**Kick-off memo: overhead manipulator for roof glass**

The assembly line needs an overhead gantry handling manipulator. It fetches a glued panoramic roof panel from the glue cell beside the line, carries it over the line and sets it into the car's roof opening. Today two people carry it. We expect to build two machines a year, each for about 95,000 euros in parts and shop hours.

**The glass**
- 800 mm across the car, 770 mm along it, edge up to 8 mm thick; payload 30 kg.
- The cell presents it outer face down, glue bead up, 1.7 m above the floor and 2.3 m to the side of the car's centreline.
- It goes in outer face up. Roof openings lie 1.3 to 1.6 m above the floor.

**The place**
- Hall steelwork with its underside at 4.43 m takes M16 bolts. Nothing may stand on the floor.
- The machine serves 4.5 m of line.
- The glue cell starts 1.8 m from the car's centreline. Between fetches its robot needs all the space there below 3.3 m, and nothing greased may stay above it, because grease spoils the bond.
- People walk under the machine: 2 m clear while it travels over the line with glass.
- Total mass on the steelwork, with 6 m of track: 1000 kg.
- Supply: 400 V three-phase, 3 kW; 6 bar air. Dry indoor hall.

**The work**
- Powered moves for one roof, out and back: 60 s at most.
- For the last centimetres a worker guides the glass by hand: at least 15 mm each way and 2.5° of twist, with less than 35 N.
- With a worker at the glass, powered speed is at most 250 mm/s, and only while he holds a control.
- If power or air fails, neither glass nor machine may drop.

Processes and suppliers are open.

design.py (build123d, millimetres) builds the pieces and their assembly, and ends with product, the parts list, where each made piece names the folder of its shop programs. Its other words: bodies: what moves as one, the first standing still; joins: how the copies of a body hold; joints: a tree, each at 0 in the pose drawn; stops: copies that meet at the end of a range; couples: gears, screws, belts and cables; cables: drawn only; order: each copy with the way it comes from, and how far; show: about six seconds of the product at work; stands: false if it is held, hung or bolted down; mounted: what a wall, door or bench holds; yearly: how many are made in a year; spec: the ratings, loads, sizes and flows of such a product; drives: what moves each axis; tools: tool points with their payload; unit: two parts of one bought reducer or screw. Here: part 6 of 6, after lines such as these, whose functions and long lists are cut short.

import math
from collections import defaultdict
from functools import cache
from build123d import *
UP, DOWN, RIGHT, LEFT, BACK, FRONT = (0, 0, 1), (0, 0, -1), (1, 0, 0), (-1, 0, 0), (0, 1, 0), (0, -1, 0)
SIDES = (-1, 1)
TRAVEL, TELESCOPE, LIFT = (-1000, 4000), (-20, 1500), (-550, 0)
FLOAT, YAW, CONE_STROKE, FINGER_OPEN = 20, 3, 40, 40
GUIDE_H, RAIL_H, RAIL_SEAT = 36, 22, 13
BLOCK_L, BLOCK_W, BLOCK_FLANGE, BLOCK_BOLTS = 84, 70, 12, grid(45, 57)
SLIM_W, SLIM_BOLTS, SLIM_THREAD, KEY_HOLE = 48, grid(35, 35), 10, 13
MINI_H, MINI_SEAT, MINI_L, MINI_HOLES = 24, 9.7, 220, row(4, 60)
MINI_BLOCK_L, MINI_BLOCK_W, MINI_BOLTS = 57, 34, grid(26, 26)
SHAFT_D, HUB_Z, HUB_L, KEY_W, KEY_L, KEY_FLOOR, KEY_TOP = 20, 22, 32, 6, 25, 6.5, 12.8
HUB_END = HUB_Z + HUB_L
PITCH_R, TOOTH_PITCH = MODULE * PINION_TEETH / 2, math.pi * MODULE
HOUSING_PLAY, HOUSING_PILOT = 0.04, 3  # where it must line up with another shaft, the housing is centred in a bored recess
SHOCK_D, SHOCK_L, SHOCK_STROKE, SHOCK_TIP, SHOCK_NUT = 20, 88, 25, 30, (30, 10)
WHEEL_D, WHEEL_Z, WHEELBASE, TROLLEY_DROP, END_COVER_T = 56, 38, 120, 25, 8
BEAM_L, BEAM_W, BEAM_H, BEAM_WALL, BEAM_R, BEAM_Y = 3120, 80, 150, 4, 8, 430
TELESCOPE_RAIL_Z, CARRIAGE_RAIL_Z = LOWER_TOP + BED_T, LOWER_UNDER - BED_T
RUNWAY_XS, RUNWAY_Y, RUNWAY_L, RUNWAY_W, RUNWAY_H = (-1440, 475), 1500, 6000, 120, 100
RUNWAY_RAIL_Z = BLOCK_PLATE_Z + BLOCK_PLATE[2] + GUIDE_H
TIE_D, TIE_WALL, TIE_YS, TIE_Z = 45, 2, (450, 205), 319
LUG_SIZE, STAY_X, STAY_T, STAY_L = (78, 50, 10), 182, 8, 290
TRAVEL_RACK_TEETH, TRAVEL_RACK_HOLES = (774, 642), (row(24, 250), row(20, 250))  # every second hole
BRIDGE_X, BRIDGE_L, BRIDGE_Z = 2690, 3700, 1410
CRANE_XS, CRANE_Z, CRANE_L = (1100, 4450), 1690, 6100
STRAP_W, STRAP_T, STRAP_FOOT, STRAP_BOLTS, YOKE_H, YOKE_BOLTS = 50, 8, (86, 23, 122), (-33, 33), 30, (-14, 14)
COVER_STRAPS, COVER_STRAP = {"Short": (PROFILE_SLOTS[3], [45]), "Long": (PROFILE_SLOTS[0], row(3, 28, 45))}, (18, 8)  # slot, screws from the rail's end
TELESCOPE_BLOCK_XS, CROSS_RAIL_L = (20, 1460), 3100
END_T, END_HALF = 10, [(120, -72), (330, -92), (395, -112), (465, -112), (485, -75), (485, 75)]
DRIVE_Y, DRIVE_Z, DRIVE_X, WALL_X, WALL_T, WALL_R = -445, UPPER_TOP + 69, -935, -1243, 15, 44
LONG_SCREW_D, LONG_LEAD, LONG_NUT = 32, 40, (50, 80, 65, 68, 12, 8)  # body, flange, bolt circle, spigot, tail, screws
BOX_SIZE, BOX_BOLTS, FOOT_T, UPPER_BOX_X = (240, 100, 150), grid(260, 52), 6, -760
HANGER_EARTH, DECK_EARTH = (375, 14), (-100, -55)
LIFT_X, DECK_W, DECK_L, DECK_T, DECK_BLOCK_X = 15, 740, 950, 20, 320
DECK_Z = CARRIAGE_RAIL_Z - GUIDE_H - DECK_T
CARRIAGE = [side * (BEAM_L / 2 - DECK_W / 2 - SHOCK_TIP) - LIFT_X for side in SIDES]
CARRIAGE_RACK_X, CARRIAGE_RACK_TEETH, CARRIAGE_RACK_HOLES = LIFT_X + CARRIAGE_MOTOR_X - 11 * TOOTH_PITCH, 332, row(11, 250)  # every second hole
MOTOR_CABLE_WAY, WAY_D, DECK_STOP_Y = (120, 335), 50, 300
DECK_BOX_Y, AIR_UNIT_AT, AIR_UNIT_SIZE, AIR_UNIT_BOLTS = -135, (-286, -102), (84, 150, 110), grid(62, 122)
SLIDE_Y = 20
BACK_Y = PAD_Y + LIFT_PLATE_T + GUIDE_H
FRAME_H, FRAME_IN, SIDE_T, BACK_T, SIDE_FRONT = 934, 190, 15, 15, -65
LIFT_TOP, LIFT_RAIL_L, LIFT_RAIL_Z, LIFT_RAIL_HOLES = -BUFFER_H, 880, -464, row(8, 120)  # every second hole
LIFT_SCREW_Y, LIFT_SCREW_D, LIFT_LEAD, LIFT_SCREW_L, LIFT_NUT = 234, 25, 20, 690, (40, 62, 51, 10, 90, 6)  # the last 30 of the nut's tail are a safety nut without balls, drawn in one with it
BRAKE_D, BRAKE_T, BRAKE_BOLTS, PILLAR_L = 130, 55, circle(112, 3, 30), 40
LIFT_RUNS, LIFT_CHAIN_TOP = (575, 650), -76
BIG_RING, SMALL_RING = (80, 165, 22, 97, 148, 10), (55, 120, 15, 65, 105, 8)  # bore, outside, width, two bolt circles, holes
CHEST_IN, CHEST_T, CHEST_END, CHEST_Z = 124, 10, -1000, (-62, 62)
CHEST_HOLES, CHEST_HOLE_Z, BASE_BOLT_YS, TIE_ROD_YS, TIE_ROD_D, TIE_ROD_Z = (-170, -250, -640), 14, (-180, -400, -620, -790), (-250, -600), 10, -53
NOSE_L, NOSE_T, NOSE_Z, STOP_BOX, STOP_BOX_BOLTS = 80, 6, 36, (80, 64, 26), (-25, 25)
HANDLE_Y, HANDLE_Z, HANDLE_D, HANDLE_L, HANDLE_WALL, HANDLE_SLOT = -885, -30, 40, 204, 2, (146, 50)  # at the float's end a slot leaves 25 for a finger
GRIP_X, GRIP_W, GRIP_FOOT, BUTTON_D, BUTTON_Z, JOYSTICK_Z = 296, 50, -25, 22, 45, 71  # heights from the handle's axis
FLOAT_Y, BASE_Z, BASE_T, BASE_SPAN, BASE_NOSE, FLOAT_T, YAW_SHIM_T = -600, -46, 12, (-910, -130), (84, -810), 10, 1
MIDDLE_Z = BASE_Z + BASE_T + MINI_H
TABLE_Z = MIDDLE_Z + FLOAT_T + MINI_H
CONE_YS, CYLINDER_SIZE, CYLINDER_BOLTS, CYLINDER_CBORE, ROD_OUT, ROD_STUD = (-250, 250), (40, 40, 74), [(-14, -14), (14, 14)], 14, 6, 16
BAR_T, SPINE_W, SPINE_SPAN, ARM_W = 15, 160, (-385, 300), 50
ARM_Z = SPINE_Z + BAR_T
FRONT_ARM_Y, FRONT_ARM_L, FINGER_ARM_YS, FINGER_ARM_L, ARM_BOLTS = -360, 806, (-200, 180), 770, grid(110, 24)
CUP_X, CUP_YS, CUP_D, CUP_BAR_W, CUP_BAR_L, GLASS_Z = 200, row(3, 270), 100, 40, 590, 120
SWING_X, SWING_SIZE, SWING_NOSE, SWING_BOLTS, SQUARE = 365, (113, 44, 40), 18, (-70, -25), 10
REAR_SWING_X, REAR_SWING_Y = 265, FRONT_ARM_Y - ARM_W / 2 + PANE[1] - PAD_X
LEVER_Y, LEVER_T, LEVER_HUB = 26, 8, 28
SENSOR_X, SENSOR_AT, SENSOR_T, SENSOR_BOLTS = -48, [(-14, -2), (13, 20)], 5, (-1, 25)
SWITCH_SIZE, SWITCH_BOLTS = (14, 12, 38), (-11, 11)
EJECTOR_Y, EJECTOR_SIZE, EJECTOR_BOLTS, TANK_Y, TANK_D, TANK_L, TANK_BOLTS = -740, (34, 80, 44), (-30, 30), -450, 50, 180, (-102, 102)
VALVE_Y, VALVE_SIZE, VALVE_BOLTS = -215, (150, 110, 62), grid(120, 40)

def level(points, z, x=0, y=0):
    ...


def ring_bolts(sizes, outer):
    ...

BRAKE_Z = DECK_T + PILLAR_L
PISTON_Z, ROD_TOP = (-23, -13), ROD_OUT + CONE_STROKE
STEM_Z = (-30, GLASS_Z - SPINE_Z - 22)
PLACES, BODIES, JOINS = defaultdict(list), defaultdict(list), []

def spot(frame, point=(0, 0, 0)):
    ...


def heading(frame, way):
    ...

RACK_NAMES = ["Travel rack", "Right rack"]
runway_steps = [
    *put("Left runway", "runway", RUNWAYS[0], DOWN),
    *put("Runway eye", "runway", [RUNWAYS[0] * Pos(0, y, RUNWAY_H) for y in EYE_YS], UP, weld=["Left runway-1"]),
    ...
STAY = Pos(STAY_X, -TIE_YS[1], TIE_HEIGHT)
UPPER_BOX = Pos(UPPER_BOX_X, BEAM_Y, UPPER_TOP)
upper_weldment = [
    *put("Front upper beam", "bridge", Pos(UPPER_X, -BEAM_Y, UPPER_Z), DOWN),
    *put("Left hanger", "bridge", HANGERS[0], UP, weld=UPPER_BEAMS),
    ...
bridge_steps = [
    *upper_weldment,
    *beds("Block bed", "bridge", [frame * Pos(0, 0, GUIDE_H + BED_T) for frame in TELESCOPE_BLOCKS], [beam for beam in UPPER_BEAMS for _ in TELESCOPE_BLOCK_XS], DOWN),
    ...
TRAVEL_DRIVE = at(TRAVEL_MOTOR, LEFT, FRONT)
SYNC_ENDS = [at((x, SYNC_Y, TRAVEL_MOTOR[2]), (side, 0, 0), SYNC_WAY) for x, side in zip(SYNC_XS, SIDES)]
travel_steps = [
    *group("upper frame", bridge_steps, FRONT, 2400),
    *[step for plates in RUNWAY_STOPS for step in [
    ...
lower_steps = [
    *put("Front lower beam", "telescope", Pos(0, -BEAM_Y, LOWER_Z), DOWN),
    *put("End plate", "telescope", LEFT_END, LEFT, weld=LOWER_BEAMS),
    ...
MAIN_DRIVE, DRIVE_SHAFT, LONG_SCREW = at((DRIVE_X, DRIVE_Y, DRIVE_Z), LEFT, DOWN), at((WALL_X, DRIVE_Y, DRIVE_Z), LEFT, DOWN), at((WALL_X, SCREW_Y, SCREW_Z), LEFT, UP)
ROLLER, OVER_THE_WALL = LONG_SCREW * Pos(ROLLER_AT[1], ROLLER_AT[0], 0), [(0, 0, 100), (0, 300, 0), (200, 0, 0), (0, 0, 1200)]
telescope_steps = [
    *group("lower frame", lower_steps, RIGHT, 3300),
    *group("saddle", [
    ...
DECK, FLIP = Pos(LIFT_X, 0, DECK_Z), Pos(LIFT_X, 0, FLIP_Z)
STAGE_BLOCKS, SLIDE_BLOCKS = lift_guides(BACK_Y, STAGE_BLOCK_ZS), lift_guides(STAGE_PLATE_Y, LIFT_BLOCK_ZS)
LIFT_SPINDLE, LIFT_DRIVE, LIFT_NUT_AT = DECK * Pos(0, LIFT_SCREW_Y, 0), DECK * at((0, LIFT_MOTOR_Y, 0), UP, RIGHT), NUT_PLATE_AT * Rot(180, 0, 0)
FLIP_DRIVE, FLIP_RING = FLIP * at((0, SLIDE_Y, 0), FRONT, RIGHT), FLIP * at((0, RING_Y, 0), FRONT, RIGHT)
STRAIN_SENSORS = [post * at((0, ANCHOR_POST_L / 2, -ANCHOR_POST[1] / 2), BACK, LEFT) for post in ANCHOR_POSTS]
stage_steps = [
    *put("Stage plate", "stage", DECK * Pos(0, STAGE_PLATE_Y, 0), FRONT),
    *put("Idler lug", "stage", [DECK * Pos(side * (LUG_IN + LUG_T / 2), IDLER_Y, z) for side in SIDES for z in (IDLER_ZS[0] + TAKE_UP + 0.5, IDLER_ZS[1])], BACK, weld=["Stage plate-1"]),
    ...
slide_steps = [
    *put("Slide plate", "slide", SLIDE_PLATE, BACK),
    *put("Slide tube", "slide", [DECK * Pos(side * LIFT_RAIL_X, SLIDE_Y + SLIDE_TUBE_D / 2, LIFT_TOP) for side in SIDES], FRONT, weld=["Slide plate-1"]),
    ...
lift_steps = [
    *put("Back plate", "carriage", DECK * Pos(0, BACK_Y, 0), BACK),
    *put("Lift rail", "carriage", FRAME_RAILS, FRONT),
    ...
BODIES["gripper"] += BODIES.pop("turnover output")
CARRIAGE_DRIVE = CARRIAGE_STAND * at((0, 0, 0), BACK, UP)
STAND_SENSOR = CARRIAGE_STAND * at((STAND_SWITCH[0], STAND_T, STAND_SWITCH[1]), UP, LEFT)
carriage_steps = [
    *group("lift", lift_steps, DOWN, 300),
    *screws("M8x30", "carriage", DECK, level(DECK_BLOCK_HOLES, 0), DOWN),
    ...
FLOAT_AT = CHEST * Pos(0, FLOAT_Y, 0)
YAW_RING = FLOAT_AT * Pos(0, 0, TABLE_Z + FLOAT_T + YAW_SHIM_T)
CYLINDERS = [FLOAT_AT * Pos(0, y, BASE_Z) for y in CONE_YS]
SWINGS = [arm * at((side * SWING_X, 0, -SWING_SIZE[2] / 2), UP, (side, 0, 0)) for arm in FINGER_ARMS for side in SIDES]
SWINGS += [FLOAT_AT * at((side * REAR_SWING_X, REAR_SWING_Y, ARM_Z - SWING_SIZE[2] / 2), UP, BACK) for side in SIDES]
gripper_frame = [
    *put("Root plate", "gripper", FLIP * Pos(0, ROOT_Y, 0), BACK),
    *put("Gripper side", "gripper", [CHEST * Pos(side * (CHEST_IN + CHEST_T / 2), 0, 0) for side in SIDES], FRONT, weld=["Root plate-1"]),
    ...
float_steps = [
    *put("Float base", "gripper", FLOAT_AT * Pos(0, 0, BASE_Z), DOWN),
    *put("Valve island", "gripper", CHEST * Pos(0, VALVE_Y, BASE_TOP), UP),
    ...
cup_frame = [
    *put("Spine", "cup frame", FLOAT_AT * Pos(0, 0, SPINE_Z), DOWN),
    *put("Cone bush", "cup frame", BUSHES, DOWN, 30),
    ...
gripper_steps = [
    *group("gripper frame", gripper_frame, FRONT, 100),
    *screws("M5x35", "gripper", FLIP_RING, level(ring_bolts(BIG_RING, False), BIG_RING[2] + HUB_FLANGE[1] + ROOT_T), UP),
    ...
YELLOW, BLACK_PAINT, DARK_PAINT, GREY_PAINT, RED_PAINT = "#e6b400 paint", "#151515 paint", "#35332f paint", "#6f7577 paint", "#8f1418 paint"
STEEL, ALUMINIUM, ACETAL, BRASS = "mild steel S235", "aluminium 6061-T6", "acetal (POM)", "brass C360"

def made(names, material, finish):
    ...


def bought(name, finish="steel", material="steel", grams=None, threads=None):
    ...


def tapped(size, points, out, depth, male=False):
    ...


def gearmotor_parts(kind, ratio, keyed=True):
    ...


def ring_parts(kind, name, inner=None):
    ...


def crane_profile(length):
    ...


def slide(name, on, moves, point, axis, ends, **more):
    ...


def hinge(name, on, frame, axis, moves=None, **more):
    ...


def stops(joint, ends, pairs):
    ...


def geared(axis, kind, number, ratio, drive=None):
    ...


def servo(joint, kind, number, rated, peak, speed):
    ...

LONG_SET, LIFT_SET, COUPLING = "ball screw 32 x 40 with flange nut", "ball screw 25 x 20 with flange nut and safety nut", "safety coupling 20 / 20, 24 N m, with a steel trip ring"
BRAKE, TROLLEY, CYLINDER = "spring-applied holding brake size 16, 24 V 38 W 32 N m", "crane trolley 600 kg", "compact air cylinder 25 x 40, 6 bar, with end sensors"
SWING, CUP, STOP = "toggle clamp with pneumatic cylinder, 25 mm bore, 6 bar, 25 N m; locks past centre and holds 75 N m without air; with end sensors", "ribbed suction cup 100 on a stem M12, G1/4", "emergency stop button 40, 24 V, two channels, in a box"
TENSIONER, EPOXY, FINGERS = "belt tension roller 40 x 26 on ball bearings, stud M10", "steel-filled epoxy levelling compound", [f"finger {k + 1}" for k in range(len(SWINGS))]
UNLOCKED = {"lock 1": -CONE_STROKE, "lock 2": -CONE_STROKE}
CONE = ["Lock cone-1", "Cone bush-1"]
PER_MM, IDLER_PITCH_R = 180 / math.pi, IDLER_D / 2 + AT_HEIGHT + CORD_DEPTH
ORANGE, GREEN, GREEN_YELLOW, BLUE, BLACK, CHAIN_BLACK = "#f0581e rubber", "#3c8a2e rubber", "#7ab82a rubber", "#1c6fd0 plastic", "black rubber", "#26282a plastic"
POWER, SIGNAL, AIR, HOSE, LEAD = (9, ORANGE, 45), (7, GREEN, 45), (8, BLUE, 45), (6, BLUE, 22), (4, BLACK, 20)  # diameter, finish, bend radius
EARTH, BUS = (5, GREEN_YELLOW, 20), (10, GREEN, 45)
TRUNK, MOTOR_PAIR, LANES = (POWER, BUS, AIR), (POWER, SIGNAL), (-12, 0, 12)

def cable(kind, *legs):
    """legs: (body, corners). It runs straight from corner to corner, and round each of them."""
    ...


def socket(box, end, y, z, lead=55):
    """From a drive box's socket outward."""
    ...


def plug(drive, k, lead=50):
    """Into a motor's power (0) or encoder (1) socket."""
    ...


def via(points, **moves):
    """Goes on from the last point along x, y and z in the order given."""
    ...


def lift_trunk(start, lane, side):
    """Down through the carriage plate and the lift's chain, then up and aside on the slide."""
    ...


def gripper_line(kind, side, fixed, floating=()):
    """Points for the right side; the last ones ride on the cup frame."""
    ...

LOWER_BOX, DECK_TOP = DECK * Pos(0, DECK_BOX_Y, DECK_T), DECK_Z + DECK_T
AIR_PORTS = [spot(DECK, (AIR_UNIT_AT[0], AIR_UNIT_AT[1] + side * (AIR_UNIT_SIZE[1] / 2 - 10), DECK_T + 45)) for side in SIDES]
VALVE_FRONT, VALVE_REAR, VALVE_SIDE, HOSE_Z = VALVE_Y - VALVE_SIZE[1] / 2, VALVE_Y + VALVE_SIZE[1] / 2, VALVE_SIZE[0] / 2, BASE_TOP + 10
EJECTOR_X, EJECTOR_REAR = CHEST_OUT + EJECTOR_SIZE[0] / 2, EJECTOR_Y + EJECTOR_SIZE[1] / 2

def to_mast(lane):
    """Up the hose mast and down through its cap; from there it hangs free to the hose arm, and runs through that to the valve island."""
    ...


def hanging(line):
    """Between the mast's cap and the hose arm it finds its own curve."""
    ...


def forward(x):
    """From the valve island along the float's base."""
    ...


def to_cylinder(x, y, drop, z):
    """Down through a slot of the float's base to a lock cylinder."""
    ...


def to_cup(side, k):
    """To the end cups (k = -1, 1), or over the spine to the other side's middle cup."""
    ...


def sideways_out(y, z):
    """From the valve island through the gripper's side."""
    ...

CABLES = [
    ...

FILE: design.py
    *[cable(LEAD, ("carriage", via([spot(sensor, (0, -6, SWITCH_SIZE[2] / 2))], y=BACK_Y - 12, z=DECK_Z - FRAME_H + 150, y2=MOTOR_CABLE_WAY[1] - 12 + 3 * side, x=LIFT_X + MOTOR_CABLE_WAY[0], z2=DECK_TOP + 30,
                                   y3=DECK_BOX_Y + BOX_SIZE[1] / 2 + 40, x2=LIFT_X + 50 + 10 * side, y4=DECK_BOX_Y + BOX_SIZE[1] / 2))) for sensor, side in zip(STRAIN_SENSORS, SIDES)],
    cable(EARTH, ("carriage", via([spot(LOWER_BOX, (-50, BOX_SIZE[1] / 2, 45))], y=DECK_EARTH[1], z=DECK_TOP + 4, x=LIFT_X + DECK_EARTH[0] + 4))),
    cable(LEAD, ("carriage", via(socket(LOWER_BOX, -1, 0, 2, 25), z=DECK_TOP + 150, x=LIFT_X + AIR_UNIT_AT[0], z2=DECK_TOP + AIR_UNIT_SIZE[2]))),
    cable(LEAD, ("bridge", via(socket(UPPER_BOX, 1, 0, 2), y=-TIE_YS[1] + 40, x=STAY_X + 10, y2=-TIE_YS[1]) + [spot(STAY, (10, 0, 41 - STAY_L))])),
    *[cable(MOTOR_PAIR[k], ("carriage", via(socket(LOWER_BOX, 1, 1, 1 + k, 47 - 12 * k), z=DECK_TOP + 210) + plug(CARRIAGE_DRIVE, k))) for k in (0, 1)],
    *[cable(MOTOR_PAIR[k], ("carriage", via(socket(LOWER_BOX, 1, 0, 1 + k, 47 - 12 * k), z=DECK_TOP + 195)
                       + [spot(DECK, (MOTOR_CABLE_WAY[0] + 12 * k - 6, y, z)) for y, z in ((-60, 215), (60, 65), (MOTOR_CABLE_WAY[1], 65), (MOTOR_CABLE_WAY[1], -200))] + plug(LIFT_DRIVE, k, 60))) for k in (0, 1)],
    cable(LEAD, ("carriage", via(socket(LOWER_BOX, 1, 1, 0, 25), y=0) + [spot(LIFT_SPINDLE, (BRAKE_D / 2 + out, 0, BRAKE_Z + 12)) for out in (90, 0)])),
    cable(LEAD, ("carriage", via(socket(LOWER_BOX, 1, 0, 0, 35), y=200) + [spot(STAND_SENSOR, (x, -6, -SWITCH_SIZE[2] / 2 - z)) for x, z in ((30, 70), (0, 40), (0, 0))])),
    *[cable(MOTOR_PAIR[k], *lift_trunk(via(socket(LOWER_BOX, -1, 1, 2 - k, 45), y=-50), -13 + 9 * k, 1),
            ("slide", [spot(FLIP, p) for p in ((66, SLIDE_Y + 35 - 11 * k, 400), (66, SLIDE_Y + 35 - 11 * k, 38 - 11 * k), (66, BACK_Y + 35, 38 - 11 * k))] + plug(FLIP_DRIVE, k, 60))) for k in (0, 1)],
    hanging(cable((6, BLACK, 35), *lift_trunk(via(socket(LOWER_BOX, -1, 1, 0, 45), y=-50), 5, -1), *to_mast(5))),
    hanging(cable(AIR, *lift_trunk(via(AIR_PORTS[1:], y=20, x=LIFT_X - 150), 14, -1), *to_mast(-4))),
    *[line for side in SIDES for line in [
        gripper_line(HOSE, side, sideways_out(-12, 4) + [(CUP_X + 16, CHEST_HOLES[1] - 12, 4), (CUP_X + 16, -400, -32), (CUP_X + 10, -600, -32), (EJECTOR_X, EJECTOR_REAR + 50, -14), (EJECTOR_X, EJECTOR_REAR, -14)]),
        gripper_line(HOSE, side, [(EJECTOR_X + 9, EJECTOR_REAR, 0), (EJECTOR_X + 9, TANK_Y - TANK_L / 2, 0)]),
        *[gripper_line(HOSE, side, [(EJECTOR_X + 17, EJECTOR_Y + 14 * k, 0), (CUP_X + 22 + 8 * k, EJECTOR_Y + 14 * k, 0)], to_cup(side, k)) for k in (-1, 0, 1)],
        *[gripper_line(kind, side, sideways_out(4 * k, 24) + [(REAR_SWING_X - 50, CHEST_HOLES[1] + 4 * k, 24)],
                       [(REAR_SWING_X, FLOAT_Y + REAR_SWING_Y - 30, -10 - 7 * k), (REAR_SWING_X, FLOAT_Y + REAR_SWING_Y - 85 + 14 * k, -10 - 7 * k), (REAR_SWING_X, FLOAT_Y + REAR_SWING_Y - 85 + 14 * k, ARM_Z - SWING_SIZE[2] + 6)])
          for k, kind in enumerate((HOSE, HOSE, LEAD))],
        *[gripper_line(kind, side, sideways_out(4 * k, 10 + 7 * n) + [(SWING_X - 85 + 14 * k, CHEST_HOLES[1] + 4 * k, 10 + 7 * n)],
                       [(SWING_X - 85 + 14 * k, FLOAT_Y + y + 60, 2 - 8 * (1 - n)), (SWING_X - 85 + 14 * k, FLOAT_Y + y, 2 - 8 * (1 - n)), (SWING_X - 85 + 14 * k, FLOAT_Y + y, ARM_Z - SWING_SIZE[2] + 6)])
          for n, y in enumerate(FINGER_ARM_YS) for k, kind in enumerate((HOSE, HOSE, LEAD))],
        gripper_line(HOSE, side, [(62, VALVE_FRONT, HOSE_Z + 14)] + to_cylinder(62, CONE_YS[1], 36 + 27 * side, HOSE_Z + 14)),
        gripper_line(HOSE, side, forward(90) + [(90, FLOAT_Y - 170, HOSE_Z)] + to_cylinder(62, CONE_YS[0], 36 + 27 * side, HOSE_Z)),
        gripper_line(LEAD, side, sideways_out(-12, 18) + [(CUP_X + 8, CHEST_HOLES[1] - 12, 18), (CUP_X + 8, -400, -24), (CUP_X + 2, -600, -24), (EJECTOR_X - 8, EJECTOR_REAR + 50, 12), (EJECTOR_X - 8, EJECTOR_REAR, 12)]),
        gripper_line(LEAD, side, forward(112) + [(112, HANDLE_Y + 90, HOSE_Z), (80, HANDLE_Y + 40, HOSE_Z)], [(CHEST_IN - 25, HANDLE_Y, HOSE_Z), (GRIP_X, HANDLE_Y, HOSE_Z), (GRIP_X + 2, HANDLE_Y, HANDLE_Z + BUTTON_Z - BUTTON_D / 2)]),
    ]],
    gripper_line(LEAD, 1, [(54, VALVE_FRONT, HOSE_Z + 20)] + to_cylinder(54, CONE_YS[1], 36, HOSE_Z + 20)),
    gripper_line(LEAD, -1, forward(84) + [(84, FLOAT_Y - 170, HOSE_Z)] + to_cylinder(54, CONE_YS[0], 36, HOSE_Z)),
    gripper_line(LEAD, 1, forward(100) + [(100, -790, HOSE_Z), (72, -840, HOSE_Z), (60, -905, HOSE_Z), (30, -915, NOSE_Z - 20), (30, CHEST_END + (NOSE_L + STOP_BOX[1]) / 2, NOSE_Z - 20)]),
    *[gripper_line(LEAD, -1, forward(98 + 6 * k) + [(98 + 6 * k, -790, HOSE_Z), (76 - 6 * k, -840, HOSE_Z), (76 - 6 * k, -895, HOSE_Z), (62 - 10 * k, -930, 20), (62 - 10 * k, CHEST_END - 30, 20)],
                   [(-SENSOR_X - x, CHEST_END - 30, ARM_Z + BAR_T / 2 + z), (-SENSOR_X - x, FLOAT_Y + FRONT_ARM_Y - ARM_W / 2 - SENSOR_T - SWITCH_SIZE[1], ARM_Z + BAR_T / 2 + z)])
      for k, (x, z) in enumerate(SENSOR_AT)],
]

product = {
    "name": "Overhead gantry manipulator for panoramic roof glass",
    "yearly": 2,
    "pieces": {
        **made("Left runway, Right runway, Runway eye, Runway cap, Runway stop, Runway strip, Travel rack strip, Right rack strip, Limit cam", STEEL, DARK_PAINT),
        **made("Front upper beam, Rear upper beam, Front lower beam, Rear lower beam, Left hanger, Right hanger, Tie tube, Tube spacer, Tow lug, Switch stay, Trough, Stop lug, "
               "Bridge cheek, Tongue, Drive tongue, Front tongue, Block plate, Switch plate, Screw wall, Wall rib, Far wall, End plate, Telescope strip, Carriage strip, Carriage rack strip, Nut pad, Frame post, Nut arm", STEEL, YELLOW),
        **made("Root plate, Gripper side, Tie rod, Nose plate, Hose arm, Handle, Handle box, Handle plate", ALUMINIUM, YELLOW),
        **made("Drive saddle, Motor disc, Bearing wall, Switch riser", STEEL, GREY_PAINT),
        **made("Stage plate, Stage tube, Block pad, Nut plate, Idler lug, Slide plate, Slide tube, Head plate", STEEL, BLACK_PAINT),
        **made("Tow rod, Chain driver, Anchor plate, Anchor post, Mast post, Belt clamp, Finger lever, Ring spacer, Nut shim, Outer yaw shim, Inner yaw shim", STEEL, "zinc steel"),
        **made("Drive shaft, Turnover hub, Bearing sleeve, Hub sleeve, End washer, Idler axle, Axle spacer, Brake pillar, Stop pin, Overrun pin", "steel C45", "steel"),
        **made("Lock cone, Cone bush", "case-hardening steel 16MnCr5", "steel"),
        **made("Runway tray, Glide bar, Carriage tray, Cable duct, Cam strip, Strap, Yoke, Stop block, Travel stand, Shaft stand, Stand block, Bearing housing, Bearing cap, Nut block, Carriage plate, Carriage stand, Carriage post, Chain block, Side plate, Back plate, Wing, "
               "Cross rod, Motor flange, Idler, Hose mast, Float base, Float plate, Float table, Spine, Front arm, Finger arm, Rear arm, Cup bar, Sensor holder", ALUMINIUM, "aluminium"),
        **made("Tow clamp, Clamp block", ALUMINIUM, BLACK_PAINT),
        **made("Lock guide", BRASS, "brass"),
        **made("Finger pad, End stop, Side guide", ACETAL, "black plastic"), **made("Mast cap", ACETAL, "white plastic"),
        **gearmotor_parts("Rack drive", 10), **gearmotor_parts("Telescope drive", 3), **gearmotor_parts("Screw drive", 4), **gearmotor_parts("Turnover drive", 40, keyed=False),
        "Runway rail": bought(f"profile rail size 25, {RUNWAY_L} long"),
        "Telescope rail": bought(f"profile rail size 25, {CROSS_RAIL_L} long, screwed at every second hole"),
        "Carriage rail": bought(f"profile rail size 25, {CROSS_RAIL_L} long, screwed at every hole"),
        "Lift rail": bought(f"profile rail size 25, {LIFT_RAIL_L} long"),
        "Float rail": bought(f"profile rail size 15, {MINI_L} long"),
        **{f"{name} bed": bought(EPOXY, "dark grey plastic", "epoxy resin") for name in ("Runway rail", "Telescope rail", "Carriage rail", "Block")},
        "Guide block": bought("ball guide block size 25, screwed from below", "blackened steel", grams=600),
        "Flange block": bought("ball guide block size 25, tapped flange", "blackened steel", grams=600, threads=tapped(8, level(BLOCK_BOLTS, GUIDE_H), UP, BLOCK_FLANGE)),
        "Slim block": bought("ball guide block size 25, slim", "blackened steel", grams=450, threads=tapped(6, level(SLIM_BOLTS, GUIDE_H), UP, SLIM_THREAD)),
        "Float block": bought("ball guide block size 15", grams=150, threads=tapped(4, level(MINI_BOLTS, MINI_H), UP, 8)),
        **{name: bought(f"rack module 2.5, 24 x 24, {teeth} teeth, hardened") for name, teeth in zip(RACK_NAMES, TRAVEL_RACK_TEETH)},
        "Carriage rack": bought(f"rack module 2.5, 24 x 24, {CARRIAGE_RACK_TEETH} teeth, hardened"),
        "Pinion": bought("pinion module 2.5, 20 teeth, hardened"),
        "Pulley": bought("toothed pulley 24-8M-20", "blackened steel"),
        "Line shaft": bought("line shaft 50 with two bellows couplings and clamp hubs 20 / 20, 150 N m", "aluminium", "aluminium", 2400),
        "Drive belt": bought("toothed belt HTD 424-8M-20, 8 mm pitch", "black rubber", "rubber"), "Telescope belt": bought("toothed belt HTD 2200-8M-20, 8 mm pitch", "black rubber", "rubber"),
        "Roller stud": bought(TENSIONER, threads=tapped(10, [(0, 0, WALL_T - HOUSING_PILOT)], UP, WALL_T + 14, True)), "Tension roller": bought(TENSIONER),
        "Locking assembly": bought("self-centring keyless locking assembly 20 x 47, 380 N m"),
        "Lift belt": bought("toothed belt 50 AT10 with steel cords", "black rubber", "rubber"),
        "Telescope ball screw": bought(LONG_SET, threads=tapped(8, [(0, 0, HUB_END - 1)], UP, 20)), "Telescope ball nut": bought(LONG_SET),
        "Lift ball screw": bought(LIFT_SET, threads=tapped(8, [(0, 0, HUB_END + HUB_L - 1)], UP, 20)), "Lift ball nut": bought(LIFT_SET),
        "Safety coupling": bought(COUPLING, "aluminium", "aluminium"), "Coupling hub": bought(COUPLING, "blackened steel"), "Trip ring": bought(COUPLING),
        "Brake stator": bought(BRAKE, "blackened steel", grams=2900), "Brake rotor": bought(BRAKE),
        **ring_parts("Spindle bearing", "angular contact ball bearing 7004 2RS"), **ring_parts("Far bearing", "ball bearing 6004 2RS"), **ring_parts("Idler bearing", "ball bearing 6202 2RS"),
        **ring_parts("Turnover bearing", "crossed roller bearing RU124, 80 x 165 x 22", tapped(5, level(ring_bolts(BIG_RING, False), BIG_RING[2]), UP, BIG_RING[2])),
        **ring_parts("Yaw bearing", "crossed roller bearing RU85, 55 x 120 x 15", tapped(5, level(ring_bolts(SMALL_RING, False), SMALL_RING[2]), UP, SMALL_RING[2])),
        "Key": bought("parallel key DIN 6885 A 6 x 6 x 25"),
        "Buffer": bought("rubber buffer 25 x 20 with stud M8", "black rubber", "rubber", 25, tapped(8, [(0, 0, 0)], UP, 10, True)),
        "Shock absorber": bought("hydraulic shock absorber M20 x 1.5, stroke 25, 100 J", "blackened steel", threads=tapped(SHOCK_D, [(0, 0, 0)], UP, SHOCK_L, True)),
        "Crane runway": crane_profile(CRANE_L), "Bridge profile": crane_profile(BRIDGE_L),
        "Rail cover": bought("crane rail end cover", "aluminium", "aluminium"),
        **{f"{name} cover strap": bought(f"crane rail cover strap, {name.lower()}", "aluminium", "aluminium") for name in COVER_STRAPS},
        "Crane hanger": bought("crane rail hanger M16 with clamp", "zinc steel"),
        "Rail clip": bought("crane rail cable clip", "black plastic", "PA6"),
        "Trolley body": bought(TROLLEY, "aluminium", "aluminium", threads=tapped(16, [(0, 0, -TROLLEY_DROP)], UP, YOKE_H + 20, True)),
        "Trolley wheels": bought(TROLLEY, "black plastic", "PA6", 160),
        "Slot nut": bought("slot nut 8, M8", "zinc steel", threads=tapped(8, [(0, 0, 2.5)], UP, 8.3)),
        "Collar half": bought("half of a two-piece clamp collar 45", "aluminium", "aluminium"),
        "Chain end link": bought("end link of cable chain 45 x 20, radius 45", CHAIN_BLACK, "PA6"),
        "Lift chain run": bought(f"cable chain 45 x 20, radius 45, straight run of {LIFT_RUNS[1]}", CHAIN_BLACK, "PA6"),
        "Supply box": bought("supply connector box 400 V 16 A, 24 V 10 A, air 6 bar", "light grey paint", "aluminium", 2200),
        "Drive box": bought("servo drive module IP65, three axes, 400 V 12 A, safe torque off, safely limited speed and position, motor overload protection, brake outputs 24 V", GREY_PAINT, "aluminium", 5200),
        "Air service unit": bought("filter regulator G1/4 with pressure switch", "aluminium", "aluminium", 900, tapped(6, level(AIR_UNIT_BOLTS, 0), DOWN, 14)),
        "Valve island": bought("valve island 24 V with fieldbus node and safe inputs", "aluminium", "aluminium", 1200, tapped(5, level(VALVE_BOLTS, 0), DOWN, 12)),
        "Zone switch": bought("photoelectric switch 24 V", "#1560b0 plastic", "ABS"), "Body sensor": bought("photoelectric distance sensor 24 V", "#1560b0 plastic", "ABS"),
        "Coupling switch": bought("inductive switch 24 V, range 4 mm", "black plastic", "ABS"), "Limit switch": bought("inductive safety switch 24 V, two channels, range 4 mm", "#e6b400 plastic", "ABS"),
        "Strain sensor": bought("screw-on strain sensor with amplifier, 24 V"),
        "Ejector": bought("vacuum ejector with check valve, blow-off and vacuum switch", "#1d4f9c plastic", "PA6", 250),
        "Vacuum reservoir": bought("vacuum reservoir 0.3 l", "aluminium", "aluminium", 350),
        "Lock cylinder": bought(CYLINDER, "aluminium", "aluminium"), "Lock piston": bought(CYLINDER, threads=tapped(8, [(0, 0, ROD_TOP + ROD_STUD)], UP, ROD_STUD, True)),
        "Swing clamp": bought(SWING, "aluminium", "aluminium", 450, tapped(6, [(x, 0, SWING_SIZE[2] / 2) for x in SWING_BOLTS], UP, 14)),
        "Swing clamp shaft": bought(SWING, threads=tapped(6, [(0, 0.3 - LEVER_Y - LEVER_T, 0)], FRONT, 14)),
        "Suction cup": bought(CUP, "light grey rubber", "rubber"), "Cup stem": bought(CUP, threads=tapped(12, [(0, 0, STEM_Z[1])], UP, STEM_Z[1] - STEM_Z[0] - 12, True)),
        "Stop button box": bought(STOP, "black plastic", "PC", 60, tapped(5, [(x, 0, 0) for x in STOP_BOX_BOLTS], UP, 12)),
        "Stop button guard": bought(STOP, "#e6b400 plastic", "PC", 60), "Stop button": bought(STOP, "#d0202a plastic", "PC", 30),
        "Enabling button": bought("three-position enabling switch 22 to IEC 60947-5-8, 24 V, two channels", "black plastic", "PA6", threads=tapped(BUTTON_D, [(0, 0, 0)], UP, 25, True)),
        "Joystick": bought("two-axis thumb joystick 22, 24 V, spring-centred", "black plastic", "PA6", threads=tapped(BUTTON_D, [(0, 0, 0)], UP, 25, True)),
        "Button nut": bought("ring nut M22 x 1", "black plastic", "PA6", threads=tapped(BUTTON_D, [(0, 0, 6)], UP, 6)),
        "Side grommet": bought(f"cable grommet {WAY_D} for a wall of {CHEST_T}", BLACK, "rubber"), "Plate grommet": bought(f"cable grommet {WAY_D} for a wall of {DECK_T}", BLACK, "rubber"),
        "Edge trim": bought(f"edge protection grommet strip for a wall of {END_T}", BLACK, "rubber"),
        "Circlip": bought("circlip DIN 471 20 x 1.2", "blackened steel", "spring steel"),
        "Handle plug": bought("tube plug 40", "black plastic", "HDPE"), "Box plug": bought("tube plug 50 x 50", "#e6b400 plastic", "HDPE"),
        **{name: {"bought": "ISO4762 " + name.split()[1].rstrip(",")} for name in PLACES if name.startswith("Screw M")},
        "Sunk screw M4x10, thread lock": {"bought": "ISO10642 M4x10"},
        "Earth screw M5x12": {"bought": "ISO4762 M5x12"},
        "Lock washer M5": bought("serrated lock washer DIN 6798 A 5.3", "zinc steel"), "Washer M6": {"bought": "ISO7089 M6"}, "Washer M10": {"bought": "ISO7089 M10"},
        "Wide washer M5": bought("washer ISO 7093, 5.3 x 15", "zinc steel"), "Wide washer M6": bought("washer ISO 7093, 6.4 x 18", "zinc steel"),
        "Nut M4": {"bought": "ISO4032 M4"}, "Lock nut M6": {"bought": "ISO7040 M6"}, "Nut M8": {"bought": "ISO4032 M8"}, "Nut M10": {"bought": "ISO4032 M10"}, "Nut M16": {"bought": "ISO4032 M16"},
        "Thin nut M12": {"bought": "ISO4035 M12"}, "Thin nut M20": {"bought": "ISO4035 M20x1.5"},
    },
    "bodies": dict(BODIES),
    "joins": JOINS,

    "joints": [
        slide("travel", "runway", "bridge", (RUNWAY_XS[0], 0, RUNWAY_RAIL_Z - RAIL_H), BACK, TRAVEL),
        slide("telescope", "bridge", "telescope", (TELESCOPE_BLOCK_XS[0], -BEAM_Y, TELESCOPE_RAIL_Z + RAIL_H), RIGHT, TELESCOPE),
        slide("carriage", "telescope", "carriage", (LIFT_X, -BEAM_Y, CARRIAGE_RAIL_Z - RAIL_H), RIGHT, CARRIAGE),
        slide("lift", "carriage", "stage", spot(STAGE_BLOCKS[0]), UP, LIFT),
        slide("lift doubling", "stage", "slide", spot(SLIDE_BLOCKS[0]), UP, LIFT),
        hinge("turnover", "slide", FLIP_RING, BACK, "gripper", range=[0, 180]),
        slide("float y", "gripper", "float plate", spot(FLOAT_AT, (0, 0, MIDDLE_Z)), BACK, (-FLOAT, FLOAT), after=UNLOCKED, holds_by=CONE),
        slide("float x", "float plate", "float table", spot(FLOAT_AT, (0, 0, TABLE_Z)), RIGHT, (-FLOAT, FLOAT), after=UNLOCKED, holds_by=CONE),
        hinge("float yaw", "float table", YAW_RING, UP, "cup frame", range=[-YAW, YAW], after=UNLOCKED, holds_by=CONE),
        *[slide(f"lock {k + 1}", "gripper", f"lock {k + 1}", spot(frame), UP, (-CONE_STROKE, 0)) for k, frame in enumerate(CYLINDERS)],
        *[hinge(f"finger {k + 1}", "cup frame", frame, heading(frame, BACK), range=[-FINGER_OPEN, 0]) for k, frame in enumerate(SWINGS)],
        *[hinge(f"{axis} {part}", body, frame, way) for part in ("output", "rotor") for axis, body, frame, way in (
            ("travel", "bridge", TRAVEL_DRIVE, RIGHT), ("telescope", "bridge", MAIN_DRIVE, RIGHT), ("carriage", "carriage", CARRIAGE_DRIVE, BACK), ("lift", "carriage", LIFT_DRIVE, UP))],
        hinge("turnover rotor", "slide", FLIP_DRIVE, BACK),
        hinge("telescope screw", "bridge", LONG_SCREW, RIGHT),
        hinge("roller", "bridge", ROLLER, RIGHT),
        hinge("line shaft", "bridge", SYNC_ENDS[0], RIGHT),
        hinge("lift screw", "carriage", LIFT_SPINDLE, UP),
        *[hinge(f"idler {k + 1}", "stage", frame, RIGHT) for k, frame in enumerate(PLACES["Idler"])],
        *[hinge(f"wheels {k + 1}", "bridge", frame, RIGHT) for k, frame in enumerate(PLACES["Trolley wheels"])],
    ],
    # Past each end of travel, telescope and carriage a limit switch stops the drive, and shock absorbers take the full 600 mm/s: 135 J on two, 75 J and 50 J on one.
    # The lift slows to 100 mm/s before its buffers. The doubling's ends follow the lift's.
    "stops": [
        *stops("travel", TRAVEL, [("Shock absorber-3", "Block plate-1"), ("Shock absorber-5", "Switch plate-1")]),
        *stops("telescope", TELESCOPE, [("Shock absorber-1", "Nut arm-1"), ("Shock absorber-2", "Nut arm-1")]),
        *stops("carriage", CARRIAGE, [("Shock absorber-7", "End plate-1"), ("Shock absorber-8", "End plate-2")]),
        *stops("lift", LIFT, [("Buffer-1", "Anchor post-1"), ("Buffer-3", "Stage plate-1")]),
        *stops("float y", (-FLOAT, FLOAT), [("Stop pin-1", "Float plate-1"), ("Stop pin-2", "Float plate-1")]),
        *stops("float x", (-FLOAT, FLOAT), [("Stop pin-3", "Float table-1"), ("Stop pin-4", "Float table-1")]),
        *stops("float yaw", (-YAW, YAW), [("Stop pin-5", "Spine-1"), ("Stop pin-6", "Spine-1")]),
        *[stop for k in (1, 2) for stop in stops(f"lock {k}", (-CONE_STROKE, 0), [(f"Lock piston-{k}", f"Lock cylinder-{k}")] * 2)],
    ],
    "couples": [
        {"follows": "travel output", "drive": "travel", "ratio": PER_MM / PITCH_R, "between": ["Pinion-1", "Travel rack-1"]},
        {"follows": "line shaft", "drive": "travel", "ratio": PER_MM / PITCH_R, "between": ["Pinion-3", "Right rack-1"]},
        {"follows": "carriage output", "drive": "carriage", "ratio": PER_MM / PITCH_R, "between": ["Pinion-4", "Carriage rack-1"]},
        {"follows": "telescope screw", "drive": "telescope", "ratio": -360 / LONG_LEAD, "between": ["Telescope ball screw-1", "Telescope ball nut-1"], "unit": True},
        {"follows": "telescope output", "drive": "telescope screw", "between": ["Pulley-1", "Pulley-2"], "belt": "Telescope belt-1"},
        {"follows": "lift screw", "drive": "lift", "ratio": -360 / LIFT_LEAD, "between": ["Lift ball screw-1", "Lift ball nut-1"], "unit": True},
        {"follows": "lift output", "drive": "lift screw", "between": ["Pulley-3", "Pulley-4"], "belt": "Drive belt-1"},
        # The anchor holds the lift belts, so the idlers turn 916 degrees over the stroke and the slide moves as far again as the stage
        {"follows": "idler 1", "drive": "lift", "ratio": -PER_MM / IDLER_PITCH_R, "between": ["Idler-1", "Belt clamp-2"], "belt": "Lift belt-1"},
        {"follows": "idler 2", "drive": "idler 1", "between": ["Idler-2", "Idler-1"], "belt": "Lift belt-2"},
        {"follows": "lift doubling", "drive": "idler 1", "ratio": -IDLER_PITCH_R / PER_MM, "between": ["Belt clamp-1", "Idler-1"], "belt": "Lift belt-1"},
        geared("travel", "Rack drive", 1, 10), geared("carriage", "Rack drive", 2, 10), geared("telescope", "Telescope drive", 1, 3), geared("lift", "Screw drive", 1, 4),
        geared("turnover", "Turnover drive", 1, 40, "turnover"),
    ],
    "drives": [
        servo("travel", "Rack drive", 1, 1150, 2600, 600), servo("telescope", "Telescope drive", 1, 1200, 2750, 600), servo("carriage", "Rack drive", 2, 1150, 2600, 600),
        servo("lift", "Screw drive", 1, 3300, 7500, 200), servo("turnover", "Turnover drive", 1, 110, 176, 90),
        *[{"joint": name, "by": [f"Swing clamp-{k + 1}", f"Swing clamp shaft-{k + 1}"], "rated": 25, "peak": 25, "speed": 90} for k, name in enumerate(FINGERS)],
        *[{"joint": f"lock {k}", "by": [f"Lock cylinder-{k}", f"Lock piston-{k}"], "rated": 245, "peak": 290, "speed": 100} for k in (1, 2)],
    ],
    "tools": [{"on": "Spine-1", "at": spot(FLOAT_AT, (0, 0, GLASS_Z)), "payload_kg": 30}],
    "cables": CABLES,
    "order": runway_steps + travel_steps + telescope_steps + carriage_steps + gripper_steps,
    "show": [
        {"move": {"telescope": 1500, "carriage": 1000, "lift": -550}, "seconds": 1.4},
        {"move": {"lift": -400, **dict.fromkeys(FINGERS, -FINGER_OPEN)}, "seconds": 0.5},
        {"move": {"telescope": 0, "carriage": 0, "lift": 0, "turnover": 180}, "seconds": 1.5},
        {"move": {"travel": 1200, "lift": -500, **UNLOCKED}, "seconds": 1.1},
        {"move": {"travel": 1500, "float x": 15, "float y": -15, "float yaw": 2, **dict.fromkeys(FINGERS, 0)}, "seconds": 0.5},
        {"move": {"lift": -300, "float x": 0, "float y": 0, "float yaw": 0}, "seconds": 0.4},
        {"move": {"travel": 0, "lift": 0, "turnover": 0, "lock 1": 0, "lock 2": 0}, "seconds": 1.3},
    ],
    "stands": False,
    "mounted": [f"{name}-{k + 1}" for name in ("Runway eye", "Crane hanger") for k in range(len(PLACES[name]))],
    "spec": {"grams": 1000000, "volts": 400, "watts": 3000},
}
